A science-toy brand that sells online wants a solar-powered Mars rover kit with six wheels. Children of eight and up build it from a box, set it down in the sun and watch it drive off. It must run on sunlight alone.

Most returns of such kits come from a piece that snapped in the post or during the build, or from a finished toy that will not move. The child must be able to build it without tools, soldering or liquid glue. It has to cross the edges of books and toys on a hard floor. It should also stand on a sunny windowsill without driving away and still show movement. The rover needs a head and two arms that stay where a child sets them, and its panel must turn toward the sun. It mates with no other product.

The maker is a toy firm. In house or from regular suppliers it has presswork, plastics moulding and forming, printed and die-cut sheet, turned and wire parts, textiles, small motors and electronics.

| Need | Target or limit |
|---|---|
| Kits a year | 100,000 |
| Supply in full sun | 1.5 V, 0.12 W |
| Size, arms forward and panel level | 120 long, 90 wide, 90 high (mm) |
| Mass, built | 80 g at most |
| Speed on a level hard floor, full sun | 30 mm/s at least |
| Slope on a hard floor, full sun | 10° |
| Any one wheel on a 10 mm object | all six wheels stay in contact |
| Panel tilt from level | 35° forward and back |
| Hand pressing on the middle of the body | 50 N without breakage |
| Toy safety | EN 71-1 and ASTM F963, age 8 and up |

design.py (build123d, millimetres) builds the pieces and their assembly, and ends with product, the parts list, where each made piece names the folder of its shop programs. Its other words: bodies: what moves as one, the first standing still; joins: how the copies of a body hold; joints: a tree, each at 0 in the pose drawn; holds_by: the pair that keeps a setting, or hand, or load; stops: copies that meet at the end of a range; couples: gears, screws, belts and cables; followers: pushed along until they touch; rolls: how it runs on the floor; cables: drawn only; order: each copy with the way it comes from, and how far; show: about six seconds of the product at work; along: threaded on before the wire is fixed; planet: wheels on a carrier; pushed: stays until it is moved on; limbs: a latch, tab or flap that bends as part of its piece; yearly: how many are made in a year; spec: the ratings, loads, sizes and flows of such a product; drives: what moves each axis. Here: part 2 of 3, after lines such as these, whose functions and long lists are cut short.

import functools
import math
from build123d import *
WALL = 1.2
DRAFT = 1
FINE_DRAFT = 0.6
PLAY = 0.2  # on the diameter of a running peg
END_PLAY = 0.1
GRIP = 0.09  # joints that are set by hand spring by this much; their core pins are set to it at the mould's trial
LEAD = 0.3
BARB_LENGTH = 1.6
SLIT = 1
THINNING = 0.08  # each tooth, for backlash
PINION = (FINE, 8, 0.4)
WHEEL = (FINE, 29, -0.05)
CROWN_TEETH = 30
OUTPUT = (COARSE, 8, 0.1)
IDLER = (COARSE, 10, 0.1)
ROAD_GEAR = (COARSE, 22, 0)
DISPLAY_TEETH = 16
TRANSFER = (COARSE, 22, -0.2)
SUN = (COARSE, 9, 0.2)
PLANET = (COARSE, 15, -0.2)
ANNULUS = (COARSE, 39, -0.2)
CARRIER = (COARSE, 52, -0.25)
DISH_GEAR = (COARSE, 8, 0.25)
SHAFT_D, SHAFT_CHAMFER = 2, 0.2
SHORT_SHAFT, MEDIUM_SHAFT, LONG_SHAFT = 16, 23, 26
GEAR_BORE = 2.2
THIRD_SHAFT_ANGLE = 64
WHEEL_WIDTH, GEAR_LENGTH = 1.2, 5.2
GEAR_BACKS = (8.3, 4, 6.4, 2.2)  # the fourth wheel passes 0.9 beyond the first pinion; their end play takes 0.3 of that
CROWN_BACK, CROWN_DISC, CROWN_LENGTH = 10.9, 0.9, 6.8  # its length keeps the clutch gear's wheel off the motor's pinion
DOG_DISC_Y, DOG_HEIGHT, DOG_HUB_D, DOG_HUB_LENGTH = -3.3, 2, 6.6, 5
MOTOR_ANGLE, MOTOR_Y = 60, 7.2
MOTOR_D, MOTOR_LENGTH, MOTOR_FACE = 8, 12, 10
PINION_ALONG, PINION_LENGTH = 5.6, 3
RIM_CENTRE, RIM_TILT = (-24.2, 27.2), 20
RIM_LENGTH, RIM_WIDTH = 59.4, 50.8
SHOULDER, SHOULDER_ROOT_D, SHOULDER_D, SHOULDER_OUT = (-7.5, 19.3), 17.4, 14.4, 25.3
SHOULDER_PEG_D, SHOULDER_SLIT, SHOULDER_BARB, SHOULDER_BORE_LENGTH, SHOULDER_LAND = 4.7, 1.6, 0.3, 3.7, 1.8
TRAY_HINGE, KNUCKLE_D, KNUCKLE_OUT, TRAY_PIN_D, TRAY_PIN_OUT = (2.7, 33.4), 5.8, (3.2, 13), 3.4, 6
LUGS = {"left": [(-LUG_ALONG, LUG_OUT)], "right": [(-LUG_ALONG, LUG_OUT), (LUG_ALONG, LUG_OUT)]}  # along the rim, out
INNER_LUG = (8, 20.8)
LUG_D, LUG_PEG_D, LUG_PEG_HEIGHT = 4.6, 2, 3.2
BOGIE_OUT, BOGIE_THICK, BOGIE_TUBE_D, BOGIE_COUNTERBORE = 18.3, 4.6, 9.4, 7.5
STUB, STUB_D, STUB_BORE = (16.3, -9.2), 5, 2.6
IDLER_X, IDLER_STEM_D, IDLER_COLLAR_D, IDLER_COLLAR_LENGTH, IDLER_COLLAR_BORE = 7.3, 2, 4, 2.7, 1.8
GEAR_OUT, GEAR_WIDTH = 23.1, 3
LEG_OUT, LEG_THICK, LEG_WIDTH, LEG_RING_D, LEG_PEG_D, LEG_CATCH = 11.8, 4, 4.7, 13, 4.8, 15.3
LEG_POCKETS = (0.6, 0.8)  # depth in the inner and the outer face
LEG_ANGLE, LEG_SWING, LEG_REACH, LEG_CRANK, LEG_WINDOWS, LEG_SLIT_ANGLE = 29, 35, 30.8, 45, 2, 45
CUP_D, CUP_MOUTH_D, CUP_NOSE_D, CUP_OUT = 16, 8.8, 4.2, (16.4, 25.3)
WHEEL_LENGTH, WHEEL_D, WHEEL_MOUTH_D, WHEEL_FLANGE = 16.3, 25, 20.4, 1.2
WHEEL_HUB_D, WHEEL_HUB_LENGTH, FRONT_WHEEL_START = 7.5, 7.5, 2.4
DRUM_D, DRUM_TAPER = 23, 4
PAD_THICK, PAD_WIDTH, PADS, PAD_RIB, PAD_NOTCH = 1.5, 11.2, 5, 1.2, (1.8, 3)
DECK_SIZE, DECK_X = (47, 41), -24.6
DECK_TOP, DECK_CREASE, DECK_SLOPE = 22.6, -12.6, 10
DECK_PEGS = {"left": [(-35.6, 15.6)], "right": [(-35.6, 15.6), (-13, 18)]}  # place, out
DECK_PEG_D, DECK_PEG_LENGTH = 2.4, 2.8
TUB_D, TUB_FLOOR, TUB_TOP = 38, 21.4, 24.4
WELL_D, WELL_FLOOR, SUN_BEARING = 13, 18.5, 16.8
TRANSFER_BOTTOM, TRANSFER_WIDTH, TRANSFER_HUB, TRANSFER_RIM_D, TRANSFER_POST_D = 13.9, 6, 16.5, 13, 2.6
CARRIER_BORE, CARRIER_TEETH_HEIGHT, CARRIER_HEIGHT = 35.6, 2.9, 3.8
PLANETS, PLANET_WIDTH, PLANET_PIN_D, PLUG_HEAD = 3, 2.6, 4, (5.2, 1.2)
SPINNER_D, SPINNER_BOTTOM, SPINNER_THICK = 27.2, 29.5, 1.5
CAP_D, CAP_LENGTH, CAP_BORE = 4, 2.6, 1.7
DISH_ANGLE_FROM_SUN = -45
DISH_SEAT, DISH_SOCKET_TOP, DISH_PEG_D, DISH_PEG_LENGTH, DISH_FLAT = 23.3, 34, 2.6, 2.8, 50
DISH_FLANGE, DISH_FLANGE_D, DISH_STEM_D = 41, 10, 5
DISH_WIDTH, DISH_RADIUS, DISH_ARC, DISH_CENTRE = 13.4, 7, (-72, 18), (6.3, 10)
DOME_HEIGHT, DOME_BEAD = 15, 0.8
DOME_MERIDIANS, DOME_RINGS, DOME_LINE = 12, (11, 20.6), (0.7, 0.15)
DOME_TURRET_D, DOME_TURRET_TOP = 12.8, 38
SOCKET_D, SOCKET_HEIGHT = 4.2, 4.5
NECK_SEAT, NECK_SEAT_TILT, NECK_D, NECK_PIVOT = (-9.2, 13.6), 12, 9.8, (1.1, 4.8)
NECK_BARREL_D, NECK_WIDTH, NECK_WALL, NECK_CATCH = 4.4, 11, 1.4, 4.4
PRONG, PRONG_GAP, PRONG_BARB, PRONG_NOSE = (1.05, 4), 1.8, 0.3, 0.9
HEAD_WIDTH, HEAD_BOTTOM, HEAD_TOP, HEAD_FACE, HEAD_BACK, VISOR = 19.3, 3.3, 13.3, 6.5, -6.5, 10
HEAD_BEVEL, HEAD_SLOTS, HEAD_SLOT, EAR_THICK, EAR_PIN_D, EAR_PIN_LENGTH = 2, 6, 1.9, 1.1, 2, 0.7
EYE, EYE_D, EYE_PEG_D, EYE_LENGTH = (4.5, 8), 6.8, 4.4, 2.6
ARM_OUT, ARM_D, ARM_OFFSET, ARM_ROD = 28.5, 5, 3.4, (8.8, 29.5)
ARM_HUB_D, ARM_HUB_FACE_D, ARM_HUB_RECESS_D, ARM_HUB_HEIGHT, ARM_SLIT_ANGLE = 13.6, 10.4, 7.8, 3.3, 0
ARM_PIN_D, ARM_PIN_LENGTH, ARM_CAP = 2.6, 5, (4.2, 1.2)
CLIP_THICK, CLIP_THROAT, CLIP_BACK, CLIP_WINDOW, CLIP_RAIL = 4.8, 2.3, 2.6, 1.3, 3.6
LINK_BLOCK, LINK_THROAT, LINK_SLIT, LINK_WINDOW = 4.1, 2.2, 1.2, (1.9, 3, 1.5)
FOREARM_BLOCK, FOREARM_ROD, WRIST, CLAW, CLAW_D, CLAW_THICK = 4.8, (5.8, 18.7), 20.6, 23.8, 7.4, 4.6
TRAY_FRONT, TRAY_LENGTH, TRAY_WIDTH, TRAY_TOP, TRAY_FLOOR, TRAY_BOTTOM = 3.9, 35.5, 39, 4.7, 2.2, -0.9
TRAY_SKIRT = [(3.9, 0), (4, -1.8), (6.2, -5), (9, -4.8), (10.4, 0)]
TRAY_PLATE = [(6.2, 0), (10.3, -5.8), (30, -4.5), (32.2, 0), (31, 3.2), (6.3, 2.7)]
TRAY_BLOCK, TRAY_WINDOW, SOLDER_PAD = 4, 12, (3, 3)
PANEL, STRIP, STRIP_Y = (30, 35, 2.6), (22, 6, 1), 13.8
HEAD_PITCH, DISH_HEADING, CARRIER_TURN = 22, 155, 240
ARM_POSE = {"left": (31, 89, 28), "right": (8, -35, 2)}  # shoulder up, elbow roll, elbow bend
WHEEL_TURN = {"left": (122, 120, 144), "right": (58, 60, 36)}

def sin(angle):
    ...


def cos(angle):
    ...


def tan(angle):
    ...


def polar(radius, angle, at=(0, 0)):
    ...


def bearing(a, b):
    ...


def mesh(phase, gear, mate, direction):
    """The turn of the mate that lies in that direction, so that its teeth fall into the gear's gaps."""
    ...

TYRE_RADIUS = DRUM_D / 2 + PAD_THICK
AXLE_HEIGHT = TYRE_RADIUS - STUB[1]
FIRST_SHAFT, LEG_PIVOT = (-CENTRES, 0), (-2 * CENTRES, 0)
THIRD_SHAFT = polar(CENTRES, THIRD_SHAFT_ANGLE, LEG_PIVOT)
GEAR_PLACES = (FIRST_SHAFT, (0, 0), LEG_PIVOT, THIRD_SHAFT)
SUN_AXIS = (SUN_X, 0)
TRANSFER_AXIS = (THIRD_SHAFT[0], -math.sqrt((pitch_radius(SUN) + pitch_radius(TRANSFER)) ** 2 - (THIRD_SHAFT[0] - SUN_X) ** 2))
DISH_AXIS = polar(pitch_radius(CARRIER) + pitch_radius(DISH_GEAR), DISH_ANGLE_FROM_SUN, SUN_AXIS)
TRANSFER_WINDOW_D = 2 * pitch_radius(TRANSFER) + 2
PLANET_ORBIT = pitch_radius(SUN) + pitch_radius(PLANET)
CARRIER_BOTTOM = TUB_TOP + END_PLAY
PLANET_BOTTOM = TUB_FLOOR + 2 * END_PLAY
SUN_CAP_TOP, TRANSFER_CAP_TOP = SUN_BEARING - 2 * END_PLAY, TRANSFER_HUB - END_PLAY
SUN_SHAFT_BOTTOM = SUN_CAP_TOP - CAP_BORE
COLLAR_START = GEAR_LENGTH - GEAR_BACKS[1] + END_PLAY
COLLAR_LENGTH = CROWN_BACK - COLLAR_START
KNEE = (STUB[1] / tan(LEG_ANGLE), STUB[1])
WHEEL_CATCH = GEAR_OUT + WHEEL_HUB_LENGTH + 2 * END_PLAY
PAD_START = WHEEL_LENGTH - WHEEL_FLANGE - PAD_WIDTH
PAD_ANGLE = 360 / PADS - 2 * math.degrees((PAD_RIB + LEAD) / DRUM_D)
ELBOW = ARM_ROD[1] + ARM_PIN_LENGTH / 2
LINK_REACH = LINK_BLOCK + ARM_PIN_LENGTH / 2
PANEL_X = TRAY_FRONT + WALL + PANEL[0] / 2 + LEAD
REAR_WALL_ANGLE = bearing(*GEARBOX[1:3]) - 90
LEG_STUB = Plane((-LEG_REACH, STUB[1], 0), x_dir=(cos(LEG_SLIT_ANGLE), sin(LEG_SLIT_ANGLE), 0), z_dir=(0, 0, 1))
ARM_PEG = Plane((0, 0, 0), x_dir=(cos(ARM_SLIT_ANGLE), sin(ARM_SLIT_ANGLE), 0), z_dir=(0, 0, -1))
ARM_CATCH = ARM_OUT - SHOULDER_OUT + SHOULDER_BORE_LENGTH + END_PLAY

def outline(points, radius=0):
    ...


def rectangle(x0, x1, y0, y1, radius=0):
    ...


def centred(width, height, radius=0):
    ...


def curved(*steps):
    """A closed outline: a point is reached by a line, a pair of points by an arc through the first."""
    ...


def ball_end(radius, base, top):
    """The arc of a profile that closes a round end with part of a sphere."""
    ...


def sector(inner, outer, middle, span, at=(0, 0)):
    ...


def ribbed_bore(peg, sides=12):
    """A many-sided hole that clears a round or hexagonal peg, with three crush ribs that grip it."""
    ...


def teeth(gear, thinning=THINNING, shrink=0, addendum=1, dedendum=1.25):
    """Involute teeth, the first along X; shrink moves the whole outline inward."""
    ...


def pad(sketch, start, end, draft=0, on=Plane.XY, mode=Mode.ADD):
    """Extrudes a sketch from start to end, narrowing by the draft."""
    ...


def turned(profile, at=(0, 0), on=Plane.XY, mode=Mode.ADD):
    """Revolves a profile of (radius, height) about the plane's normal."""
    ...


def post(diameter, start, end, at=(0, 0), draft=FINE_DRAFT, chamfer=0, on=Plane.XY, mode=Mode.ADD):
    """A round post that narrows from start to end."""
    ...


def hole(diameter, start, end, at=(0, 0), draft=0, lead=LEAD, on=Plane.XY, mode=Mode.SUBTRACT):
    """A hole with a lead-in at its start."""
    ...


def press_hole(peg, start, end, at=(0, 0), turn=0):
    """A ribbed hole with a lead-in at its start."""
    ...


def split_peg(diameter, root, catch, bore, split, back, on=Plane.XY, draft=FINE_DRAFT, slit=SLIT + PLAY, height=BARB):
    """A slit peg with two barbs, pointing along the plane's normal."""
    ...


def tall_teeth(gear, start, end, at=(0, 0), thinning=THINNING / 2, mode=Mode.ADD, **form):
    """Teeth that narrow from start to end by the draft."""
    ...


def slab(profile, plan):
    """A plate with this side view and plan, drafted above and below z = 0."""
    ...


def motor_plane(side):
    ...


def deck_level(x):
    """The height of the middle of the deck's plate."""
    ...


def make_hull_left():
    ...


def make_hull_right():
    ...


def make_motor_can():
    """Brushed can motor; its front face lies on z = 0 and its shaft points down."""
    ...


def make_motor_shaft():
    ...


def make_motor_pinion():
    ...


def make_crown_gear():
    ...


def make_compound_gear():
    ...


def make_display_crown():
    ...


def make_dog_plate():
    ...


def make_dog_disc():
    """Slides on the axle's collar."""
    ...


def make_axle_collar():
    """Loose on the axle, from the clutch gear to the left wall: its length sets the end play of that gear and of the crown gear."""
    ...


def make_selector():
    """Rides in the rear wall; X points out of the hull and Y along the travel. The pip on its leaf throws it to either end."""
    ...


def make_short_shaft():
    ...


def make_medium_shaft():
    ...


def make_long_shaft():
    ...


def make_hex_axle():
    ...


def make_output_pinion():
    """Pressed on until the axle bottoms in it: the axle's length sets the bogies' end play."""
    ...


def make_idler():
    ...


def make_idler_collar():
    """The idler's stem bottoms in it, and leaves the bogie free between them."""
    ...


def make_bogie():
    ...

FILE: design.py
def leg_side_view(inset):
    half, mitre = LEG_WIDTH / 2 - inset, (LEG_WIDTH / 2 - inset) * tan(LEG_ANGLE / 2)
    return outline([polar(half, 90 + LEG_ANGLE), (KNEE[0] - mitre, KNEE[1] + half), (-LEG_REACH, KNEE[1] + half),
                    (-LEG_REACH, KNEE[1] - half), (KNEE[0] + mitre, KNEE[1] - half), polar(half, LEG_ANGLE - 90)])


def leg_bar(inset, back, front, draft=-FINE_DRAFT):
    """A bar that follows the leg down to its knee and out to the cup, between two depths."""
    bend, end = KNEE[0] - LEG_WIDTH / 2 * tan(LEG_ANGLE / 2), CUP_D / 2 - LEG_REACH - 3
    rise = (bend - end) * tan(LEG_CRANK)
    plan = outline([(0, back), (bend, back), (end, back + rise), (end, front + rise), (bend, front), (0, front)])
    return pad(plan, -20, 20, on=Plane.XZ, mode=Mode.PRIVATE) & pad(leg_side_view(inset), LEG_OUT - 0.5, 50, draft, mode=Mode.PRIVATE)


@functools.cache
def make_leg_left():
    with BuildPart() as leg:
        face, axle = LEG_OUT + LEG_THICK, (-LEG_REACH, STUB[1])
        (mouth, rim), radius = CUP_OUT, CUP_D / 2
        add(leg_bar(0, LEG_OUT, face))
        add(leg_bar(1, face - LEG_POCKETS[1], face + 1), mode=Mode.SUBTRACT)
        add(leg_bar(1, LEG_OUT - 0.2, LEG_OUT + LEG_POCKETS[0], FINE_DRAFT), mode=Mode.SUBTRACT)
        add(leg_bar(0, face - 2, rim) & post(CUP_D + 0.3, mouth, rim, axle, mode=Mode.PRIVATE))
        post(LEG_RING_D, face, LEG_OUT, draft=DRAFT, chamfer=LEAD)
        turned([(0, face), (LEG_RING_D / 2 - WALL, face), (4.3, face - 1.2), (3.7, face - 1.2), (3.6, LEG_CATCH - END_PLAY),
                (0, LEG_CATCH - END_PLAY)], mode=Mode.SUBTRACT)
        turned([(3.7, LEG_OUT), (5.2, LEG_OUT), (5.1, LEG_OUT + 1.6), (3.8, LEG_OUT + 1.2)], mode=Mode.SUBTRACT)
        hole(LEG_PEG_D + PLAY, LEG_OUT, face, draft=FINE_DRAFT)
        turned(curved((0, mouth), (CUP_MOUTH_D / 2, mouth), ((6.9, mouth + 3.4), (radius - 0.1, rim - 2.2)), (radius, rim), (0, rim)), axle)
        turned(curved((0, mouth + 3), (5.2, mouth + 3), ((6.1, mouth + 4.7), (radius - WALL - 0.1, rim - 2)), (radius - WALL, rim),
                      (0, rim)), axle, mode=Mode.SUBTRACT)
        hole(CUP_MOUTH_D - 1.6, mouth, mouth + 1.8, axle, DRAFT, 0)
        turned(curved((0, mouth + 3), (CUP_NOSE_D / 2 + 0.05, mouth + 3), (CUP_NOSE_D / 2, mouth + 0.5),
                      ball_end(CUP_NOSE_D / 2, mouth + 0.5, mouth - 1.5)), axle)
        split_peg(STUB_D, mouth + 3, WHEEL_CATCH, STUB_BORE, mouth + 3.2, mouth - 0.1, LEG_STUB)
    return leg.part


def make_leg_right():
    return mirror(make_leg_left(), Plane.XY)


def drum_wheel(toothed):
    with BuildPart() as wheel:
        start = 0 if toothed else FRONT_WHEEL_START
        drum, rim, mouth, hub, flange = DRUM_D / 2, WHEEL_D / 2, WHEEL_MOUTH_D / 2, WHEEL_HUB_D / 2, WHEEL_LENGTH - WHEEL_FLANGE
        if toothed:
            pad(teeth(ROAD_GEAR), 0, GEAR_WIDTH)
        back, cone = GEAR_WIDTH if toothed else start, PAD_WIDTH * tan(DRUM_TAPER)
        turned([(0, back), (drum - cone - 0.9, back), (drum - cone, PAD_START), (drum, flange), (rim, flange), (rim, flange + 0.5),
                (rim - 0.7, WHEEL_LENGTH), (0, WHEEL_LENGTH)])
        for k in range(PADS):  # ribs between the pads, and keys for their notches
            ends = ((PAD_START, cone, PAD_RIB / 2 - PAD_WIDTH * tan(FINE_DRAFT)), (flange, 0, PAD_RIB / 2))
            loft([Rot(0, 0, 360 * k / PADS) * Pos(0, 0, z) * rectangle(drum - less - 0.5, rim - less - 0.05, -half, half)
                  for z, less, half in ends], ruled=True)
            key = rectangle(drum - 0.8, rim - 0.1, -PAD_NOTCH[0] / 2 + END_PLAY, PAD_NOTCH[0] / 2 - END_PLAY)
            pad(Rot(0, 0, 360 * (k + 0.5) / PADS) * key, flange, flange - PAD_NOTCH[1] + PLAY, 3)
        turned([(0, WHEEL_HUB_LENGTH), (4.9, WHEEL_HUB_LENGTH), (7.7, 4.3), (mouth - cone - 0.6, 4.3), (mouth - cone, 5),
                (mouth, WHEEL_LENGTH), (0, WHEEL_LENGTH)], mode=Mode.SUBTRACT)
        turned([(hub - 0.1, start), (6.6, start), (6.5, 3.5), (5, 5.4), (hub, 5.4)], mode=Mode.SUBTRACT)
        for k in range(3):
            pad(Rot(0, 0, 120 * k) * rectangle(hub - 0.3, 6.9, -0.5, 0.5), 5.5, 2.6, FINE_DRAFT)
            for y in (-1.5, 1.5):
                sections = [Rot(0, 0, 120 * k + 18) * Pos(0, y, z) * rectangle(x, wall, -width / 2, width / 2)
                            for z, x, wall, width in ((4, 6.8, mouth - cone + 0.2, 1.2), (WHEEL_LENGTH - 0.4, mouth - 1, mouth + 0.3, 0.9))]
                loft(sections, ruled=True)
        hole(STUB_D + PLAY - 2 * start * tan(FINE_DRAFT), start, WHEEL_HUB_LENGTH, draft=FINE_DRAFT)
    return wheel.part


def make_driven_wheel():
    return drum_wheel(True)


def make_front_wheel():
    return drum_wheel(False)


def make_tread_pad():
    """Self-adhesive foam, as it lies on the drum."""
    with BuildPart() as tread:
        cone = PAD_WIDTH * tan(DRUM_TAPER)
        section = outline([(DRUM_D / 2 - cone, 0), (TYRE_RADIUS - cone, 0), (TYRE_RADIUS, PAD_WIDTH), (DRUM_D / 2, PAD_WIDTH)])
        revolve(Rot(0, 0, -PAD_ANGLE / 2) * Rot(90, 0, 0) * section, Axis.Z, PAD_ANGLE)
        pad(rectangle(0, DRUM_D, -PAD_NOTCH[0] / 2, PAD_NOTCH[0] / 2), PAD_WIDTH - PAD_NOTCH[1], PAD_WIDTH, mode=Mode.SUBTRACT)
    return tread.part


# Deck and planetary display: Z is up


def deck_profile(above, below):
    """The side view of the deck's plate, between two distances from its middle."""
    line = [(x, deck_level(x)) for x in (DECK_X - 40, DECK_CREASE, DECK_X + 40)]
    return outline([(x, z + above) for x, z in line] + [(x, z - below) for x, z in line[::-1]])


def make_deck():
    with BuildPart() as deck:
        plan = Face(Wire([Edge.make_ellipse(DECK_SIZE[0] / 2, DECK_SIZE[1] / 2, Plane((DECK_X, 0, 0)))]))
        pad(plan, 0, TUB_TOP)
        post(8, 0, TUB_TOP, DISH_AXIS, 0)
        peg_tip = ARM_OUT - ARM_CATCH - BARB_LENGTH  # the left shoulder's peg ends beside the dish's seat
        pad(Pos(DISH_AXIS[0], LEAD - peg_tip) * rectangle(-5, 5, -5, 0), 0, TUB_TOP, mode=Mode.SUBTRACT)
        pad(deck_profile(WALL / 2, WALL / 2), -40, 40, on=Plane.XZ, mode=Mode.INTERSECT)
        for side, pegs in DECK_PEGS.items():
            for x, out in pegs:
                across = Plane((x, 0, deck_level(x)), x_dir=(1, 0, 0), z_dir=(0, 1 if side == "right" else -1, 0))
                pad(centred(DECK_PEG_D + 3, 8), out, out + 10, on=across, mode=Mode.SUBTRACT)
                post(DECK_PEG_D, out - 1, out + DECK_PEG_LENGTH, draft=0, chamfer=LEAD, on=across)
        radius, lip, under = TUB_D / 2, (CARRIER_BORE - 1.5 * PLAY) / 2, TUB_FLOOR - WALL
        wall = turned([(0, 10), (radius + 0.2, 10), (radius, TUB_TOP), (lip, TUB_TOP), (lip, TUB_TOP + 1), (lip - 0.2, TUB_TOP + 1.2),
                       (0, TUB_TOP + 1.2)], SUN_AXIS, mode=Mode.PRIVATE)
        add(wall & pad(deck_profile(20, 0), -40, 40, on=Plane.XZ, mode=Mode.PRIVATE))
        post(2 * lip + 0.6, 10, under, SUN_AXIS, DRAFT, mode=Mode.SUBTRACT)
        post(2 * lip + 0.8, TUB_FLOOR + LEAD, under, SUN_AXIS, 0)
        tall_teeth(ANNULUS, TUB_TOP, TUB_FLOOR, SUN_AXIS, -1.5 * THINNING, Mode.SUBTRACT, addendum=1.2, dedendum=0.6)
        hole(2 * lip - 2, TUB_TOP + 1.2, TUB_TOP, SUN_AXIS, DRAFT, 0)

        # The sun's well, with a window for the transfer gear
        post(WELL_D, under, WELL_FLOOR - WALL, SUN_AXIS, DRAFT)
        hole(WELL_D - 2 * WALL, TUB_FLOOR, WELL_FLOOR, SUN_AXIS, DRAFT, 0)
        post(TRANSFER_WINDOW_D, WELL_FLOOR - 2 * WALL, under, TRANSFER_AXIS, DRAFT, mode=Mode.SUBTRACT)
        post(CAP_D + 0.4, WELL_FLOOR - WALL, SUN_BEARING, SUN_AXIS, 0)
        hole(GEAR_BORE, WELL_FLOOR, SUN_BEARING, SUN_AXIS)
        post(TRANSFER_POST_D, under, TRANSFER_CAP_TOP + END_PLAY, TRANSFER_AXIS)
        post(SHAFT_D, TRANSFER_CAP_TOP + END_PLAY, TRANSFER_CAP_TOP - CAP_BORE, TRANSFER_AXIS, 0, LEAD)
        post(DISH_PEG_D + 2.4, DECK_TOP - WALL / 2, DISH_SEAT, DISH_AXIS, 0)
        post(DISH_PEG_D + 2.4, DECK_TOP - WALL / 2, under + LEAD, DISH_AXIS, 0)
        hole(DISH_PEG_D + PLAY, DISH_SEAT, under + LEAD, DISH_AXIS)
    return deck.part


def make_transfer_gear():
    """Reaches from the display crown up to the sun; it runs on its post and on the cap that carries it."""
    with BuildPart() as gear:
        foot, top = TRANSFER_HUB - TRANSFER_BOTTOM, TUB_FLOOR - WALL - END_PLAY - TRANSFER_BOTTOM
        tall_teeth(TRANSFER, 0, TRANSFER_WIDTH)
        hole(TRANSFER_RIM_D, 0, foot, draft=DRAFT, lead=0)
        hole(TRANSFER_RIM_D, TRANSFER_WIDTH, foot + WALL, draft=DRAFT, lead=0)
        post(CAP_D + 2 * WALL, foot, END_PLAY)
        post(TRANSFER_POST_D + 2 * WALL, foot, top, draft=DRAFT)
        hole(CAP_D + PLAY, END_PLAY, foot, lead=0.2)
        hole(TRANSFER_POST_D + PLAY, top, foot, draft=FINE_DRAFT)
    return gear.part


def make_sun():
    with BuildPart() as sun:
        height = TUB_TOP - WELL_FLOOR - END_PLAY
        tall_teeth(SUN, 0, height)
        press_hole(SHAFT_D, 0, height)
    return sun.part


def make_shaft_cap():
    """One keeps the sun's shaft in the deck, one the transfer gear on its post; each is pressed on until it bottoms."""
    with BuildPart() as cap:
        post(CAP_D, CAP_LENGTH, 0, draft=0, chamfer=LEAD)
        press_hole(SHAFT_D, CAP_LENGTH, CAP_LENGTH - CAP_BORE)
    return cap.part


def make_planet():
    with BuildPart() as planet:
        pad(teeth(PLANET), 0, PLANET_WIDTH)
        hole(PLANET_PIN_D + PLAY, PLANET_WIDTH, 0)
        hole(PLUG_HEAD[0] + 1, 0, PLUG_HEAD[1] + END_PLAY, lead=0)
    return planet.part


def make_planet_plug():
    with BuildPart() as plug:
        post(PLUG_HEAD[0], PLUG_HEAD[1], 0, draft=0)
        post(SHAFT_D, PLUG_HEAD[1], PLUG_HEAD[1] + 2.8, draft=0, chamfer=LEAD)
    return plug.part


def carrier_finger(grow):
    root, tip = CARRIER_BORE / 2 + WALL, 0.9 + grow
    return curved((root, -1.6 - grow), (root, 1.6 + grow), (PLANET_ORBIT, tip), ((PLANET_ORBIT - tip, 0), (PLANET_ORBIT, -tip)))


def make_carrier():
    with BuildPart() as carrier:
        foot = PLANET_BOTTOM + PLUG_HEAD[1] - CARRIER_BOTTOM
        tall_teeth(CARRIER, 0, CARRIER_TEETH_HEIGHT)
        post(CARRIER_BORE + 3.2, CARRIER_TEETH_HEIGHT, CARRIER_HEIGHT, draft=DRAFT, chamfer=LEAD)
        hole(CARRIER_BORE, 0, CARRIER_HEIGHT, draft=DRAFT)
        for k in range(PLANETS):
            turn, pin = Rot(0, 0, 360 * k / PLANETS), polar(PLANET_ORBIT, 360 * k / PLANETS)
            pad(turn * carrier_finger(1), CARRIER_HEIGHT + LEAD, CARRIER_HEIGHT - 1)
            pad(turn * carrier_finger(0), CARRIER_HEIGHT + LEAD, CARRIER_HEIGHT + 0.7)
            post(PLUG_HEAD[0], CARRIER_HEIGHT, 0, pin)
            post(PLANET_PIN_D, 0, foot, pin)
            press_hole(SHAFT_D, foot, foot + 3, pin)
            hole(SHAFT_D - PLAY, foot + 3, CARRIER_HEIGHT - WALL, pin, DRAFT, 0)
    return carrier.part


def make_spinner():
    with BuildPart() as spinner:
        radius, foot = SPINNER_D / 2, TUB_TOP - SPINNER_BOTTOM
        turned([(radius - 1.7, 0), (radius, 0), (radius, SPINNER_THICK - 0.4), (radius - 0.4, SPINNER_THICK),
                (radius - 1.7, SPINNER_THICK)])
        for k in range(3):
            turn = Rot(0, 0, 120 * k)
            pad(turn * rectangle(0, radius - 0.5, -1.5, 1.5), 0, 1.1)
            rib = outline([(1, 1), (radius - 0.3, 1), (radius - 0.3, 1.9), (7, 2.3), (5.6, 2.9), (1, 2.9)])
            pad(rib, -0.5, 0.5, on=Plane.XZ.rotated((0, 0, 120 * k)))
        post(4.2, 0, foot)
        post(4.2, 0, 3, draft=0)
        press_hole(SHAFT_D, foot, SUN_SHAFT_BOTTOM + SHORT_SHAFT - SPINNER_BOTTOM)  # the shaft bottoms, and the sun butts the foot
        hole(SHAFT_D - PLAY, 3, 2.4, draft=10, lead=0)
    return spinner.part


def flatted(diameter):
    half, flat = diameter / 2 * sin(DISH_FLAT), diameter / 2 * cos(DISH_FLAT)
    return curved((flat, half), ((-diameter / 2, 0), (flat, -half)))


def make_dish_pinion():
    """Its flange runs under the carrier's teeth."""
    with BuildPart() as pinion:
        flange, top = TUB_TOP - DISH_SEAT - END_PLAY, DISH_SOCKET_TOP - DISH_SEAT - END_PLAY
        post(8.6, 0, flange, draft=DRAFT)
        post(DISH_PEG_D, 0, -3, draft=0, chamfer=LEAD)
        tall_teeth(DISH_GEAR, flange, flange + GEAR_WIDTH)
        post(4.7, flange + GEAR_WIDTH, top)
        up_to_flat = rectangle(-DISH_PEG_D, DISH_PEG_D / 2 * cos(DISH_FLAT), -DISH_PEG_D, DISH_PEG_D)
        pad((Rot(0, 0, -30) * ribbed_bore(DISH_PEG_D) & up_to_flat).face(), top, top - DISH_PEG_LENGTH - END_PLAY, mode=Mode.SUBTRACT)
        hole(DISH_PEG_D - PLAY, top, top - LEAD - 0.1)
        hole(1.5, top - DISH_PEG_LENGTH, flange + 1.5, draft=FINE_DRAFT, lead=0)
    return pinion.part


DISH_TABLE = Plane((0, 0, 1.1), x_dir=(cos(DRAFT), 0, sin(DRAFT)), z_dir=(-sin(DRAFT), 0, cos(DRAFT)))
FACING = Plane.YZ


def dish_arc(depth, share):
    """A point of the trough's section: depth behind its face, share of the way from its lower lip."""
    return polar(DISH_RADIUS + depth, 180 - DISH_ARC[0] + share * (DISH_ARC[0] - DISH_ARC[1]), DISH_CENTRE)


def make_dish():
    """A trough that faces +X; z = 0 is the underside of its flange."""
    with BuildPart() as dish:
        foot, lip, top = DISH_SOCKET_TOP - DISH_FLANGE, dish_arc(WALL, 0), dish_arc(0, 1)
        trough = curved(dish_arc(0, 0), (dish_arc(0, 0.5), top), dish_arc(WALL, 1), (dish_arc(WALL, 0.5), lip),
                        (dish_arc(0, 0)[0], lip[1] - 0.1))
        pad(trough, -DISH_WIDTH, DISH_WIDTH, on=Plane.XZ)
        pad(rectangle(-DISH_WIDTH / 2, DISH_WIDTH / 2, lip[1] - 0.3, top[1] - 0.1, 1.6), -10, 10, on=FACING, mode=Mode.INTERSECT)
        for y in (-2.4, 2.4):  # webs under the trough
            web = curved((-2.6, 0.6), (dish_arc(0, 0)[0], 0.6), (dish_arc(0, 0)[0], lip[1] + 0.3), dish_arc(0.6, 0),
                         (dish_arc(0.6, 0.25), dish_arc(0.6, 0.55)))
            add(pad(web, -5, 5, on=Plane.XZ,
                    mode=Mode.PRIVATE) & pad(rectangle(y - 0.7, y + 0.7, -1, 15), 6, -6, FINE_DRAFT, FACING, Mode.PRIVATE))
        flange = turned([(0, -0.1), (DISH_FLANGE_D / 2, 0.1), (DISH_FLANGE_D / 2, 2), (0, 2)], mode=Mode.PRIVATE)
        add(flange & pad(centred(20, 20), 0, -5, on=DISH_TABLE, mode=Mode.PRIVATE))
        pad(centred(DISH_STEM_D, 1.4), 0.5, foot)  # a ribbed stem keeps the wall even
        pad(centred(1.4, DISH_STEM_D), 0.5, foot)
        post(3.6, 0.5, foot, draft=0)
        pad(flatted(DISH_PEG_D), foot, foot - DISH_PEG_LENGTH)
    return dish.part


# Dome: X runs rearward along the rim and Z square to it


def on_rim(x, y, z):
    """A point of the hull (rearward, right, up) in the dome's coordinates."""
    dx, dz = x - RIM_CENTRE[0], z - RIM_CENTRE[1]
    return (dx * cos(RIM_TILT) + dz * sin(RIM_TILT), y, dz * cos(RIM_TILT) - dx * sin(RIM_TILT))


DOME_TURRET = Plane(on_rim(*DISH_AXIS, DOME_TURRET_TOP), x_dir=(cos(RIM_TILT), 0, -sin(RIM_TILT)), z_dir=(sin(RIM_TILT), 0, cos(RIM_TILT)))
DOME_TURRET_AT = (DOME_TURRET.origin.X - 2, DISH_AXIS[1])
NECK_PLANE = Plane((NECK_SEAT[0], 0, NECK_SEAT[1]), x_dir=(cos(NECK_SEAT_TILT), 0, sin(NECK_SEAT_TILT)),
                   z_dir=(-sin(NECK_SEAT_TILT), 0, cos(NECK_SEAT_TILT)))


DOME_SEAM = Plane.XY.rotated((0, 0, 195))  # between two meridians
DOME_EDGE = RIM_LENGTH / 2 - LEAD
DOME_SPHERE = (DOME_EDGE ** 2 + (DOME_HEIGHT - DOME_BEAD) ** 2) / 2 / (DOME_HEIGHT - DOME_BEAD)


def dome_cap(inset, bottom):
    """The section of the dome along its length."""
    sphere = DOME_SPHERE
    centre, edge = (0, DOME_HEIGHT - sphere), DOME_EDGE - inset * 1.2
    angle = math.degrees(math.acos(edge / (sphere - inset)))
    return curved((0, bottom), (edge + 0.03, bottom), polar(sphere - inset, angle, centre),
                  (polar(sphere - inset, 45 + angle / 2, centre), (0, DOME_HEIGHT - inset)))


def dome_line(height):
    """The section of a fine raised line, seen from the centre of the dome's sphere."""
    return Pos(DOME_SPHERE, 0) * outline([(-height, -DOME_LINE[0]), (height, 0), (-height, DOME_LINE[0])])


def latitude(radius):
    return math.degrees(math.acos(radius / DOME_SPHERE))


def oval(shape):
    return shape.transform_geometry(Matrix([[1, 0, 0, 0], [0, RIM_WIDTH / RIM_LENGTH, 0, 0], [0, 0, 1, 0], [0, 0, 0, 1]]))


def dome_blank():
    """The dome as a solid, with its bead and grid."""
    with BuildPart() as blank:
        rings = [Pos(0, DOME_HEIGHT - DOME_SPHERE) * Rot(0, 0, latitude(radius)) * dome_line(DOME_LINE[1] + 0.05) for radius in DOME_RINGS]
        turned((dome_cap(0, 0) + rings).face(), on=DOME_SEAM)
        post(RIM_LENGTH, 0, DOME_BEAD - 0.1, draft=0, on=DOME_SEAM)
        first, last = latitude(DOME_RINGS[0] + 0.6), latitude(DOME_EDGE - 0.5)
        for k in range(DOME_MERIDIANS):
            place = Pos(0, 0, DOME_HEIGHT - DOME_SPHERE) * Rot(0, 0, 360 * k / DOME_MERIDIANS)
            revolve(place * Rot(0, -first, 0) * dome_line(DOME_LINE[1]), Axis(place.position, Plane(place).y_dir), first - last)
    return oval(blank.part)


def slanted(solid, plane, level, way, mode=Mode.ADD):
    """What lies above (way 1) or below (way -1) a level on a leaning plane."""
    add(solid & pad(centred(40, 40), level, 20 * way, on=plane, mode=Mode.PRIVATE), mode=mode)


def make_dome():
    neck, inner_socket, tool = (NECK_SEAT[0], 0), (INNER_LUG[0], -INNER_LUG[1]), Mode.PRIVATE
    sockets = [(along, out if side == "right" else -out) for side, lugs in LUGS.items() for along, out in lugs]
    with BuildPart() as room:
        add(oval(turned(dome_cap(WALL, -1), on=DOME_SEAM, mode=tool)))
        slanted(post(DOME_TURRET_D + 2 * WALL, 20, -2, DOME_TURRET_AT, DRAFT, mode=tool), DOME_TURRET, -WALL, 1, Mode.SUBTRACT)
        slanted(post(DOME_TURRET_D - 2 * WALL, -1, 12, DOME_TURRET_AT, DRAFT, mode=tool), DOME_TURRET, -WALL, -1)
        post(SOCKET_D, 0, 20, inner_socket, -DRAFT, mode=Mode.SUBTRACT)
        slanted(post(NECK_D + 1.6, 0, 20, neck, 0, mode=tool), NECK_PLANE, -NECK_WALL, 1, Mode.SUBTRACT)
        bridge = Pos(*neck) * centred(PRONG_GAP, PRONG[1] + 2 * WALL)  # the neck's prongs catch under it
        slanted(pad(bridge, NECK_SEAT[1], 0, FINE_DRAFT, mode=tool), NECK_PLANE, -NECK_CATCH, 1, Mode.SUBTRACT)
    with BuildPart() as dome:
        add(dome_blank())
        slanted(post(DOME_TURRET_D, 0, 12, DOME_TURRET_AT, DRAFT, mode=tool), DOME_TURRET, 0, -1)
        slanted(post(DOME_TURRET_D - 0.2, 0, 20, DOME_TURRET_AT, -DRAFT, mode=tool), DOME_TURRET, 0, 1, Mode.SUBTRACT)
        slanted(post(NECK_D + 0.8, 8, 20, neck, DRAFT, mode=tool), NECK_PLANE, 0, -1)
        slanted(post(NECK_D + 0.4, 8, 20, neck, -DRAFT, mode=tool), NECK_PLANE, 0, 1, Mode.SUBTRACT)
        for x, y in sockets:
            post(SOCKET_D + 0.2, 0, SOCKET_HEIGHT, (x, y), DRAFT, LEAD)
            inward, along = math.copysign(1, -y), math.copysign(1, x)
            for start, splay in (((x + along * 1.4, y), 0), ((x - along * 1.2, y - inward * 0.6), 35)):  # two gussets
                pad(Pos(*start) * Rot(0, 0, inward * (90 + along * splay)) * rectangle(0, 8, -0.5, 0.5), 0, 3)
        add(room.part, mode=Mode.SUBTRACT)
        for place in sockets + [inner_socket]:
            press_hole(LUG_PEG_D, 0, LUG_PEG_HEIGHT + 0.2, place)
        hole(DISH_STEM_D + 1, 0, 12, (DOME_TURRET.origin.X - WALL / 2 * tan(RIM_TILT), DISH_AXIS[1]), -DRAFT, 0)
        for turn in (-1, 1):
            near, half = PRONG_GAP / 2, PRONG[1] / 2 + END_PLAY
            pad(Pos(*neck) * rectangle(turn * near, turn * (near + 2), -half, half), 8, 20, mode=Mode.SUBTRACT)
    return dome.part


def make_neck():
    """X runs rearward along the rim, Y square to it and Z along the barrel."""
    with BuildPart() as neck:
        seat = Plane((0, 0, 0), x_dir=(cos(NECK_SEAT_TILT), sin(NECK_SEAT_TILT), 0), z_dir=(-sin(NECK_SEAT_TILT), cos(NECK_SEAT_TILT), 0))
        x, y = NECK_PIVOT
        turned([(0, 0), (NECK_D / 2, 0), (NECK_D / 2, 1), (0, 1.3)], on=seat)
        for turn in (-1, 1):  # draft under the foot
            pad(outline([(0, 0), (turn * NECK_D, NECK_D * tan(FINE_DRAFT)), (turn * NECK_D, 0)]), -NECK_D, NECK_D,
                on=Plane(seat.origin, seat.y_dir, seat.x_dir), mode=Mode.SUBTRACT)
        pad(outline([(-4.4, 0), (-2.4, 1), (-2.4, -1)]), 0.5, 1.6, on=seat)
        for turn in (-1, 1):
            pad(outline([(-2.4, 0.2), (2.8, 1.2), (x + 1.6, y), (x - 1.6, y)]), 0, turn * 1.8, DRAFT)
            post(NECK_BARREL_D, 0, turn * NECK_WIDTH / 2, NECK_PIVOT, chamfer=LEAD)
            hole(EAR_PIN_D + PLAY / 2, turn * NECK_WIDTH / 2, turn * 1.5, NECK_PIVOT, lead=0)
            slot = (EAR_PIN_D + PLAY) / 2
            way_in = Pos(*NECK_PIVOT) * Rot(0, 0, -RIM_TILT - HEAD_PITCH) * rectangle(-slot, slot, 0, NECK_BARREL_D)
            pad(way_in, turn * NECK_WIDTH / 2, turn * (NECK_WIDTH / 2 - EAR_PIN_LENGTH + LEAD), mode=Mode.SUBTRACT)
            near, catch = PRONG_GAP / 2, turn * (PRONG_GAP / 2 - PRONG_BARB) * tan(NECK_SEAT_TILT) - NECK_CATCH / cos(NECK_SEAT_TILT) - 0.1
            prong = [(near, 1), (near, catch), (near - PRONG_BARB, catch), (near - PRONG_BARB, catch - 0.3),
                     (near + 0.1, catch - PRONG_NOSE), (near + PRONG[0], catch - PRONG_NOSE), (near + PRONG[0], 1)]
            pad(outline([(turn * a, min(b, turn * a * tan(NECK_SEAT_TILT) + 0.4)) for a, b in prong]), -PRONG[1] / 2, PRONG[1] / 2)
    return neck.part


def head_front(inset, bottom):
    side, top, bevel = HEAD_WIDTH / 2 - inset, HEAD_TOP - inset, HEAD_BEVEL - 0.6 * inset
    half = [(side, bottom), (side, top - bevel), (side - bevel, top)]
    return outline(half + [(-x, y) for x, y in reversed(half)])


def head_slots(mode=Mode.SUBTRACT):
    """All but the middle two are open below, so that each ear springs with the fin that it stands on."""
    pitch, slots = (HEAD_WIDTH - 2 * WALL - HEAD_SLOT) / (HEAD_SLOTS - 1), []
    for k in range(HEAD_SLOTS):
        x = (k - (HEAD_SLOTS - 1) / 2) * pitch
        bottom = HEAD_BOTTOM + (WALL if abs(x) < pitch else -0.5)
        top = HEAD_TOP - WALL - (1.2 if k in (0, HEAD_SLOTS - 1) else 0)
        slots.append(pad(rectangle(x - HEAD_SLOT / 2, x + HEAD_SLOT / 2, bottom, top), HEAD_BACK, HEAD_FACE - 1.4, FINE_DRAFT, mode=mode))
    return slots


def make_head():
    """About the neck's barrel: Y is up and Z forward."""
    with BuildPart() as head:
        half = HEAD_WIDTH / 2
        pad(head_front(0, HEAD_BOTTOM), 0, VISOR, FINE_DRAFT)
        pad(head_front(0, HEAD_BOTTOM), 0, HEAD_BACK, FINE_DRAFT)
        side_view = curved((HEAD_BACK - 1, HEAD_TOP + 1), (HEAD_BACK - 1, HEAD_BOTTOM + 4), (HEAD_BACK, HEAD_BOTTOM + 3),
                           ((HEAD_BACK + 1, HEAD_BOTTOM + 0.8), (HEAD_BACK + 3.4, HEAD_BOTTOM - 0.2)),
                           (HEAD_FACE - 1.6, HEAD_BOTTOM - 0.2), ((HEAD_FACE - 0.4, HEAD_BOTTOM + 0.6), (HEAD_FACE, HEAD_BOTTOM + 2)),
                           (HEAD_FACE, HEAD_TOP - 3.4), (VISOR - 0.2, HEAD_TOP - 1.4), (VISOR - 0.2, HEAD_TOP + 1))
        pad(side_view, -half - 1, half + 1, on=Plane.ZY, mode=Mode.INTERSECT)
        pad(head_front(WALL + 0.1, HEAD_BOTTOM + 2), HEAD_FACE, VISOR, -DRAFT, mode=Mode.SUBTRACT)
        head_slots()
        for turn in (-1, 1):
            eye, ear = (turn * EYE[0], EYE[1]), (NECK_WIDTH - GRIP) / 2  # the ears spring against the barrel's ends
            turned(curved((0, HEAD_FACE), (EYE_PEG_D / 2, HEAD_FACE), (EYE_PEG_D / 2, HEAD_FACE + 1.5),
                          ball_end(EYE_PEG_D / 2, HEAD_FACE + 1.5, HEAD_FACE + 2.2)), eye)
            post(1.2, HEAD_FACE, HEAD_FACE + 0.5, (0, EYE[1] + turn * 2.1), 0, 0.2)
            pad(curved((-2.6, HEAD_BOTTOM + 0.5), (-1.7, 0), ((0, -1.7), (1.7, 0)), (1.7, HEAD_BOTTOM + 0.5)), turn * ear,
                turn * (ear + EAR_THICK), on=Plane.ZY)
            tip = ear - EAR_PIN_LENGTH
            post(EAR_PIN_D, turn * ear, turn * tip, draft=0, on=Plane.YZ)
            ramp = outline([(turn * tip, 0), (turn * (tip + 0.45), -1.3), (turn * tip, -1.3)])
            pad(ramp, -EAR_PIN_D, EAR_PIN_D, mode=Mode.SUBTRACT)
    return head.part


def make_eye():
    with BuildPart() as eye:
        post(EYE_D, 0, EYE_LENGTH, draft=2, chamfer=0.2)
        press_hole(EYE_PEG_D, 0, EYE_LENGTH)
    return eye.part

# Arms: X runs along each limb


@functools.cache
def make_upper_arm_left():
    with BuildPart() as arm:
        along, radius, (start, end) = Plane((0, -ARM_OFFSET, 0), x_dir=(0, 1, 0), z_dir=(1, 0, 0)), ARM_D / 2, ARM_ROD
        back, cap = SHOULDER_OUT + 2 * END_PLAY - ARM_OUT, end + ARM_PIN_LENGTH
        turned(curved((0, back), (ARM_HUB_D / 2, back), (ARM_HUB_D / 2, 0),
                      ((ARM_HUB_D / 2 - 0.4, 1.8), (ARM_HUB_FACE_D / 2, ARM_HUB_HEIGHT)), (0, ARM_HUB_HEIGHT)))
        turned([(0, 2), (2.2, 2), (2.2, start), (radius, start + 0.6), (radius, end - 0.4),
                (radius - 0.4, end), (ARM_PIN_D / 2, end), (ARM_PIN_D / 2, cap),
                (ARM_CAP[0] / 2, cap), (ARM_CAP[0] / 2, cap + ARM_CAP[1] - 0.2), (ARM_CAP[0] / 2 - 0.2, cap + ARM_CAP[1]),
                (0, cap + ARM_CAP[1])], on=along)
        with Locations((0, -ARM_OFFSET)):
            add(arm_pockets(start + 1.8, end - 1.4, 3), mode=Mode.SUBTRACT)
        hole(ARM_HUB_RECESS_D, ARM_HUB_HEIGHT, 0.7)
        hole(ARM_HUB_D - 2 * WALL, back, -0.5, lead=0)
        split_peg(SHOULDER_PEG_D, 0.5, ARM_CATCH, 2.3, 0.5, -1, ARM_PEG, 0, SHOULDER_SLIT, SHOULDER_BARB)
        pad(centred(1, ARM_HUB_RECESS_D + 0.4), -0.7, 0.4 - ARM_HUB_HEIGHT, on=ARM_PEG)
    return arm.part


def make_upper_arm_right():
    return mirror(make_upper_arm_left(), Plane.XY)


def arm_pockets(start, end, count):
    """Coring along a round limb, open to -Z; a flat round it takes off the feather edges."""
    pitch = (end - start + 1) / count
    flat = pad(rectangle(start - 0.6, end + 0.6, -ARM_D / 2, ARM_D / 2), -ARM_D / 2, -1.9, mode=Mode.PRIVATE)
    return flat + [pad(rectangle(start + k * pitch, start + (k + 1) * pitch - 1, -1.2, 1.2), -ARM_D / 2, 0.8, DRAFT, mode=Mode.PRIVATE)
                   for k in range(count)]


def clip_jaws(opening):
    """An eye that grips a pin, with a throat toward -X."""
    radius, throat = (ARM_PIN_D - GRIP) / 2, opening / 2
    neck = -math.sqrt(radius ** 2 - throat ** 2)
    return curved((neck, throat), ((radius, 0), (neck, -throat)), (-CLIP_BACK - 0.1, -radius - 0.2), (-CLIP_BACK - 0.1, radius + 0.2))


def make_elbow_link():
    """Clips round the upper arm's pin, which lies along Z; the slit lets the jaws bend from the back of the block."""
    with BuildPart() as link:
        cap, half = LINK_BLOCK + ARM_PIN_LENGTH, CLIP_THICK / 2
        pad(rectangle(-CLIP_BACK, LINK_BLOCK, -ARM_D / 2, ARM_D / 2, 0.7), -half, half)
        turned([(0, LINK_BLOCK), (ARM_PIN_D / 2, LINK_BLOCK), (ARM_PIN_D / 2, cap), (ARM_CAP[0] / 2, cap), (ARM_CAP[0] / 2, cap + 1),
                (0, cap + 1)], on=Plane.YZ)
        pad(clip_jaws(LINK_THROAT), -half, half, mode=Mode.SUBTRACT)
        near, far, side = LINK_WINDOW
        pad(rectangle(near, far, -side, side, 0.45), -half, half, mode=Mode.SUBTRACT)
        pad(rectangle(0, far, -LINK_SLIT / 2, LINK_SLIT / 2), -half, half, mode=Mode.SUBTRACT)
    return link.part


def under_rails():
    """The side view of the room under the forearm's rails, on which the pin rests."""
    seat, top = (ARM_PIN_D - GRIP) / 2, ARM_PIN_D / 2
    return outline([(-seat, -ARM_D), (CLIP_RAIL + 0.1, -ARM_D), (CLIP_RAIL, top), (-seat, top)], 1)


def make_forearm():
    """Clips round the link's pin, which lies along Y; the outer jaw springs on two rails."""
    with BuildPart() as forearm:
        radius, half, (start, end) = ARM_D / 2, CLIP_THICK / 2, FOREARM_ROD
        pad(rectangle(-CLIP_BACK, FOREARM_BLOCK, -radius, radius, 0.6), -half, half, on=Plane.XZ)
        turned([(0, FOREARM_BLOCK), (1.8, FOREARM_BLOCK), (1.8, start - 0.3), (radius, start + 0.6), (radius, end - 0.5),
                (radius - 0.5, end), (1.6, end), (1.6, WRIST - 1), (0, WRIST - 1)], on=Plane.YZ)
        add(arm_pockets(start + 1.6, end - 1.4, 2), mode=Mode.SUBTRACT)
        pad(sector(CLAW_D / 2 - 1.3, CLAW_D / 2, 180, 250, (CLAW, 0)), -CLAW_THICK / 2, CLAW_THICK / 2)
        for turn in (-1, 1):
            post(1.3, -CLAW_THICK / 2, CLAW_THICK / 2, polar(CLAW_D / 2 - 0.65, turn * 55, (CLAW, 0)), 0)
            post(3.6, 0, turn * radius, (WRIST, 0), chamfer=0.15)
            hole(1.3, turn * radius, turn * 0.6, (WRIST, 0), lead=0)
        seat, window = (ARM_PIN_D - GRIP) / 2, CLIP_WINDOW
        pad(Rot(0, 0, 90) * clip_jaws(CLIP_THROAT), -window, window, on=Plane.XZ, mode=Mode.SUBTRACT)
        for turn in (-1, 1):
            pad(under_rails(), turn * window, turn * half, on=Plane.XZ, mode=Mode.SUBTRACT)
        pad(centred(2 * seat, 2 * window), 0, radius, mode=Mode.SUBTRACT)
        pad(rectangle(0, CLIP_RAIL, -window, window), 0.4, radius, mode=Mode.SUBTRACT)
    return forearm.part


# Solar tray: about its hinge, X rearward and Z up


def make_tray():
    with BuildPart() as tray:
        half, rear = TRAY_WIDTH / 2, TRAY_FRONT + TRAY_LENGTH
        pad(rectangle(TRAY_FRONT, rear, -half, half, 0.5), 0, TRAY_TOP, DRAFT)
        pad(rectangle(TRAY_FRONT, rear, -half, half, 0.5), 0, TRAY_BOTTOM, DRAFT)
        chamfer(tray.edges().group_by(Axis.Z)[-1], 0.3)
        pad(rectangle(TRAY_FRONT + WALL, rear - WALL, WALL - half, half - WALL), TRAY_BOTTOM, TRAY_FLOOR - WALL, DRAFT, mode=Mode.SUBTRACT)
        pad(Pos(PANEL_X, 0) * centred(PANEL[0] + 2 * LEAD, PANEL[1] + 1), TRAY_TOP, TRAY_FLOOR, mode=Mode.SUBTRACT)
        pad(Pos(PANEL_X, 0) * centred(TRAY_WINDOW, TRAY_WINDOW, 2), TRAY_FLOOR, 0, mode=Mode.SUBTRACT)
        for turn in (-1, 1):
            slab(outline(TRAY_SKIRT), rectangle(0, rear, turn * (half - WALL + 0.05), turn * (half - 0.05)))
            slab(outline(TRAY_PLATE, 1), rectangle(0, rear, turn * (half - 0.3), turn * (half + 1.1)))
            post(TRAY_PIN_D, 0, turn * TRAY_PIN_OUT, draft=0, chamfer=LEAD, on=Plane.XZ)
        nose, cheek, back, edge = TRAY_BLOCK / 2, KNUCKLE_OUT[0] - END_PLAY, TRAY_FRONT + 0.8, PANEL_X + TRAY_WINDOW / 2
        pad(curved((back, -nose), (back, nose), (0, nose), ((-nose, 0), (0, -nose))), -cheek, cheek, on=Plane.XZ)
        for turn in (-1, 1):  # ribs behind the hinge, slits that let its pins spring, and notches that jam the leads
            pad(rectangle(back, edge - TRAY_WINDOW - 0.5, turn * (cheek - WALL), turn * cheek), -nose, TRAY_FLOOR - WALL)
            pad(rectangle(-SLIT / 2, SLIT / 2, turn * WALL / 2, turn * TRAY_PIN_OUT), -nose, nose, mode=Mode.SUBTRACT)
            notch = outline([(edge - 0.5, -0.65), (edge + 3, -0.3), (edge + 3, 0.3), (edge - 0.5, 0.65)])
            pad(Pos(0, turn * SOLDER_PAD[1]) * notch, TRAY_FLOOR, 0, mode=Mode.SUBTRACT)
    return tray.part


def make_solar_panel():
    """Silicon cells on a backing board under a dome of clear resin."""
    with BuildPart() as panel:
        pad(centred(*PANEL[:2]), 0, PANEL[2])
        fillet(panel.edges().group_by(Axis.Z)[-1], 1.5)
        for turn in (-1, 1):  # solder pads
            post(2.4, 0, -0.5, (SOLDER_PAD[0], turn * SOLDER_PAD[1]), 0, 0.3)
    return panel.part


def make_panel_strip():
    """Double-sided foam tape."""
    with BuildPart() as strip:
        pad(centred(*STRIP[:2], 0.5), 0, STRIP[2])
    return strip.part


# Places

PLAN = Pos(0, 0, AXLE_HEIGHT)
SIDE = PLAN * Rot(90, 0, 0)  # X rearward, Y up, Z to the left
OUT = {"left": SIDE, "right": Rot(0, 0, 180) * SIDE}
SIGN = {"left": 1, "right": -1}
RIM = PLAN * Pos(RIM_CENTRE[0], 0, RIM_CENTRE[1]) * Rot(0, -RIM_TILT, 0)
NECK = RIM * Pos(NECK_SEAT[0], 0, NECK_SEAT[1]) * Rot(90, 0, 0)
HEAD = NECK * Pos(*NECK_PIVOT) * Rot(0, 0, -RIM_TILT - HEAD_PITCH) * Rot(0, -90, 0)
TRAY = PLAN * Pos(TRAY_HINGE[0], 0, TRAY_HINGE[1])
MOTOR = SIDE * motor_plane("left").location
SELECTOR = SIDE * Rot(0, 0, REAR_WALL_ANGLE) * Rot(90, 0, 0)

# Each gear is turned so that it meshes with the one before
CROWN_PHASE = MOTOR_ANGLE + 180 / CROWN_TEETH
GEAR_PHASES = [mesh(CROWN_PHASE, PINION, WHEEL, 180)]
GEAR_PHASES += [mesh(GEAR_PHASES[0], PINION, WHEEL, 0), mesh(GEAR_PHASES[0], PINION, WHEEL, 180)]
GEAR_PHASES += [mesh(GEAR_PHASES[2], PINION, WHEEL, THIRD_SHAFT_ANGLE)]
AXLE_PHASE = GEAR_PHASES[1]
TRANSFER_PHASE = 90 + (180 + (GEAR_PHASES[3] - 90) * DISPLAY_TEETH) / TRANSFER[1]
SUN_PHASE = mesh(TRANSFER_PHASE, TRANSFER, SUN, bearing(TRANSFER_AXIS, SUN_AXIS))
CARRIER_STEP = 360 / (SUN[1] + ANNULUS[1])
CARRIER_PHASE = (SUN_PHASE * SUN[1] - 180 * (PLANET[1] - 1)) / (SUN[1] + ANNULUS[1])
CARRIER_PHASE += CARRIER_STEP * round((CARRIER_TURN - CARRIER_PHASE) / CARRIER_STEP)
DISH_PHASE = mesh(CARRIER_PHASE, CARRIER, DISH_GEAR, DISH_ANGLE_FROM_SUN)
DISH_PHASE += 360 / DISH_GEAR[1] * round((DISH_HEADING - DISH_PHASE) * DISH_GEAR[1] / 360)

GEARS = [SIDE * Pos(*place, -back) * Rot(0, 0, phase) for place, back, phase in zip(GEAR_PLACES, GEAR_BACKS, GEAR_PHASES)]
AXLE = SIDE * Rot(0, 0, AXLE_PHASE)
SUN_PLACE = PLAN * Pos(*SUN_AXIS) * Rot(0, 0, SUN_PHASE)
DISH_PLACE = PLAN * Pos(*DISH_AXIS) * Rot(0, 0, DISH_PHASE)
PLANET_TURNS = [CARRIER_PHASE + 360 * k / PLANETS for k in range(PLANETS)]
PLANET_PLACES = [PLAN * Pos(*polar(PLANET_ORBIT, turn, SUN_AXIS), PLANET_BOTTOM) * Rot(0, 0, mesh(SUN_PHASE, SUN, PLANET, turn))
                 for turn in PLANET_TURNS]


def running_gear(side):
    """The places of one side's output pinion, its idlers and its wheels, each from front to rear."""
    sign = SIGN[side]
    phase, idlers = sign * AXLE_PHASE, []
    wheels = [OUT[side] * Pos(sign * (LEG_PIVOT[0] - LEG_REACH), STUB[1], GEAR_OUT) * Rot(0, 0, WHEEL_TURN[side][0])]
    for way, wanted in zip((-sign, sign), WHEEL_TURN[side][1:]):
        idler, stub = (way * IDLER_X, 0), (way * STUB[0], STUB[1])
        idler_phase = mesh(phase, OUTPUT, IDLER, bearing((0, 0), idler))
        wheel_phase, step = mesh(idler_phase, IDLER, ROAD_GEAR, bearing(idler, stub)), 360 / ROAD_GEAR[1]
        idlers.append(OUT[side] * Pos(*idler, GEAR_OUT) * Rot(0, 0, idler_phase))
        wheels.append(OUT[side] * Pos(*stub, GEAR_OUT) * Rot(0, 0, wheel_phase + step * round((wanted - wheel_phase) / step)))
    return OUT[side] * Pos(0, 0, GEAR_OUT - END_PLAY) * Rot(0, 0, phase), idlers, wheels


def arm_places(side):
    lift, roll, bend = ARM_POSE[side]
    upper = SIDE * Pos(*SHOULDER, SIGN[side] * ARM_OUT) * Rot(0, 0, 180 - lift)
    link = upper * Plane((ELBOW, -ARM_OFFSET, 0), x_dir=(0, -cos(roll), sin(roll)), z_dir=(1, 0, 0)).location
    forearm = link * Plane((LINK_REACH, 0, 0), x_dir=(0, sin(bend), cos(bend)),
                           z_dir=(0, -SIGN[side] * cos(bend), SIGN[side] * sin(bend))).location
    return upper, link, forearm


SIDES = ("left", "right")
OUTPUTS = [running_gear(side)[0] for side in SIDES]
IDLERS = [place for side in SIDES for place in running_gear(side)[1]]
FRONT_WHEELS = [running_gear(side)[2][0] for side in SIDES]
DRIVEN_WHEELS = [place for side in SIDES for place in running_gear(side)[2][1:]]
UPPER_ARMS, LINKS, FOREARMS = zip(*map(arm_places, SIDES))

if __name__ == "__main__":
    compound_gear, medium_shaft, output_pinion, idler, idler_collar = make_compound_gear(), make_medium_shaft(), make_output_pinion(), make_idler(), make_idler_collar()
    bogie, driven_wheel, front_wheel, tread_pad, shaft_cap = make_bogie(), make_driven_wheel(), make_front_wheel(), make_tread_pad(), make_shaft_cap()
    planet, planet_plug, eye, elbow_link, forearm, panel_strip = make_planet(), make_planet_plug(), make_eye(), make_elbow_link(), make_forearm(), make_panel_strip()
    assembly = Compound(children=[
        SIDE * make_hull_right(),  # Hull right-1
        SIDE * make_hull_left(),  # Hull left-1
        *[SIDE * Pos(*place) * medium_shaft for place in (FIRST_SHAFT, THIRD_SHAFT)],  # Medium shaft
        SIDE * Pos(*LEG_PIVOT) * make_long_shaft(),  # Long shaft-1
        MOTOR * Pos(0, 0, MOTOR_FACE) * make_motor_can(),  # Motor can-1
        MOTOR * Pos(0, 0, MOTOR_FACE) * make_motor_shaft(),  # Motor shaft-1
        MOTOR * Pos(0, 0, PINION_ALONG) * make_motor_pinion(),  # Motor pinion-1
        SIDE * Pos(0, 0, -CROWN_BACK) * Rot(0, 0, CROWN_PHASE) * make_crown_gear(),  # Crown gear-1
        *[place * compound_gear for place in GEARS],  # Compound gear
        GEARS[1] * Pos(0, 0, WHEEL_WIDTH) * make_dog_plate(),  # Dog plate-1
        GEARS[3] * Pos(0, 0, WHEEL_WIDTH) * make_display_crown(),  # Display crown-1
        AXLE * make_hex_axle(),  # Hex axle-1
        AXLE * Pos(0, 0, COLLAR_START + COLLAR_LENGTH / 2) * make_axle_collar(),  # Axle collar-1
        AXLE * Pos(0, 0, -DOG_DISC_Y) * make_dog_disc(),  # Dog disc-1
        SELECTOR * make_selector(),  # Selector-1
        *[place * output_pinion for place in OUTPUTS],  # Output pinion
        *[OUT[side] * Pos(0, 0, BOGIE_OUT) * bogie for side in SIDES],  # Bogie
        *[place * idler for place in IDLERS],  # Idler
        *[place * Pos(0, 0, BOGIE_OUT - GEAR_OUT - END_PLAY - IDLER_COLLAR_LENGTH) * idler_collar for place in IDLERS],  # Idler collar
        SIDE * Pos(*LEG_PIVOT) * make_leg_left(),  # Leg left-1
        SIDE * Pos(*LEG_PIVOT) * make_leg_right(),  # Leg right-1
        *[place * driven_wheel for place in DRIVEN_WHEELS],  # Driven wheel
        *[place * front_wheel for place in FRONT_WHEELS],  # Front wheel
        *[place * Rot(0, 0, 360 * (k + 0.5) / PADS) * Pos(0, 0, PAD_START) * tread_pad for place in DRIVEN_WHEELS + FRONT_WHEELS for k in range(PADS)],  # Tread pad
        PLAN * make_deck(),  # Deck-1
        PLAN * Pos(*TRANSFER_AXIS, TRANSFER_BOTTOM) * Rot(0, 0, TRANSFER_PHASE) * make_transfer_gear(),  # Transfer gear-1
        SUN_PLACE * Pos(0, 0, WELL_FLOOR + END_PLAY) * make_sun(),  # Sun-1
        SUN_PLACE * Pos(0, 0, SUN_SHAFT_BOTTOM + SHORT_SHAFT / 2) * make_short_shaft(),  # Short shaft-1
        SUN_PLACE * Pos(0, 0, SUN_CAP_TOP - CAP_LENGTH) * shaft_cap,  # Shaft cap-1
        PLAN * Pos(*TRANSFER_AXIS, TRANSFER_CAP_TOP - CAP_LENGTH) * shaft_cap,  # Shaft cap-2
        SUN_PLACE * Pos(0, 0, SPINNER_BOTTOM) * Rot(0, 0, 60) * make_spinner(),  # Spinner-1
        PLAN * Pos(*SUN_AXIS, CARRIER_BOTTOM) * Rot(0, 0, CARRIER_PHASE) * make_carrier(),  # Carrier-1
        *[place * planet for place in PLANET_PLACES],  # Planet
        *[place * planet_plug for place in PLANET_PLACES],  # Planet plug
        DISH_PLACE * Pos(0, 0, DISH_SEAT + END_PLAY) * make_dish_pinion(),  # Dish pinion-1
        DISH_PLACE * Pos(0, 0, DISH_FLANGE) * make_dish(),  # Dish-1
        RIM * make_dome(),  # Dome-1
        NECK * make_neck(),  # Neck-1
        HEAD * make_head(),  # Head-1
        *[HEAD * Pos(turn * EYE[0], EYE[1], HEAD_FACE) * eye for turn in (-1, 1)],  # Eye
        UPPER_ARMS[0] * make_upper_arm_left(),  # Upper arm left-1
        UPPER_ARMS[1] * make_upper_arm_right(),  # Upper arm right-1
        *[place * elbow_link for place in LINKS],  # Elbow link
        *[place * forearm for place in FOREARMS],  # Forearm
        TRAY * make_tray(),  # Tray-1
        *[TRAY * Pos(PANEL_X, turn * STRIP_Y, TRAY_FLOOR) * panel_strip for turn in (-1, 1)],  # Panel strip
        TRAY * Pos(PANEL_X, 0, TRAY_FLOOR + STRIP[2]) * make_solar_panel(),  # Solar panel-1
    ])

WHITE, ORANGE, GREY = "#e4e4e2 plastic", "#f47a16 plastic", "#43465a plastic"
MATERIALS = {
    ("ABS", WHITE): ["Hull right", "Hull left", "Driven wheel", "Front wheel", "Upper arm left", "Upper arm right", "Forearm", "Head",
                     "Planet", "Transfer gear", "Dog plate"],
    ("ABS", ORANGE): ["Tray", "Carrier", "Sun", "Shaft cap", "Planet plug", "Dish", "Dish pinion", "Eye", "Elbow link", "Idler",
                      "Idler collar", "Output pinion"],
    ("ABS", GREY): ["Deck", "Spinner", "Neck", "Bogie", "Leg left", "Leg right", "Display crown", "Dog disc", "Axle collar", "Selector"],
    ("ABS", "clear orange plastic"): ["Dome"],  # a clear grade: polycarbonate would craze round the pegs
    ("acetal (POM)", "yellow plastic"): ["Motor pinion"],
    ("acetal (POM)", "red plastic"): ["Crown gear"],
    ("acetal (POM)", "orange plastic"): ["Compound gear"],
    ("mild steel S235", "nickel"): ["Short shaft", "Medium shaft", "Long shaft", "Hex axle"],
    ("foam", "#b39f9c foam"): ["Tread pad"],
    ("foam", "white foam"): ["Panel strip"],
}
MOTOR_NAME = "brushed solar motor 8 x 12, 1.5 V 0.1 W"
LEFT, RIGHT, UP, DOWN = [0, -1, 0], [0, 1, 0], [0, 0, 1], [0, 0, -1]
OUTWARD = {"left": LEFT, "right": RIGHT}
STAGE = WHEEL[1] / PINION[1]
REDUCTION = CROWN_TEETH / PINION[1] * STAGE ** 2
# Estimated, in full sun: the motor gives 2.4 mN m an amp and idles on 10 mA; it runs on 60 mA, and stalls on the panel's 80.
MOTOR_RPM, MOTOR_TORQUE, STALL_TORQUE, EFFICIENCY = 4000, 0.00012, 0.00017, 0.7
WHEELS = [(f"{side} {name} wheel", side) for side in SIDES
          for name in ("middle", "rear")] + [(f"{side} front wheel", side) for side in SIDES]
WHEEL_COPIES = [f"Driven wheel-{k + 1}" for k in range(4)] + ["Front wheel-1", "Front wheel-2"]
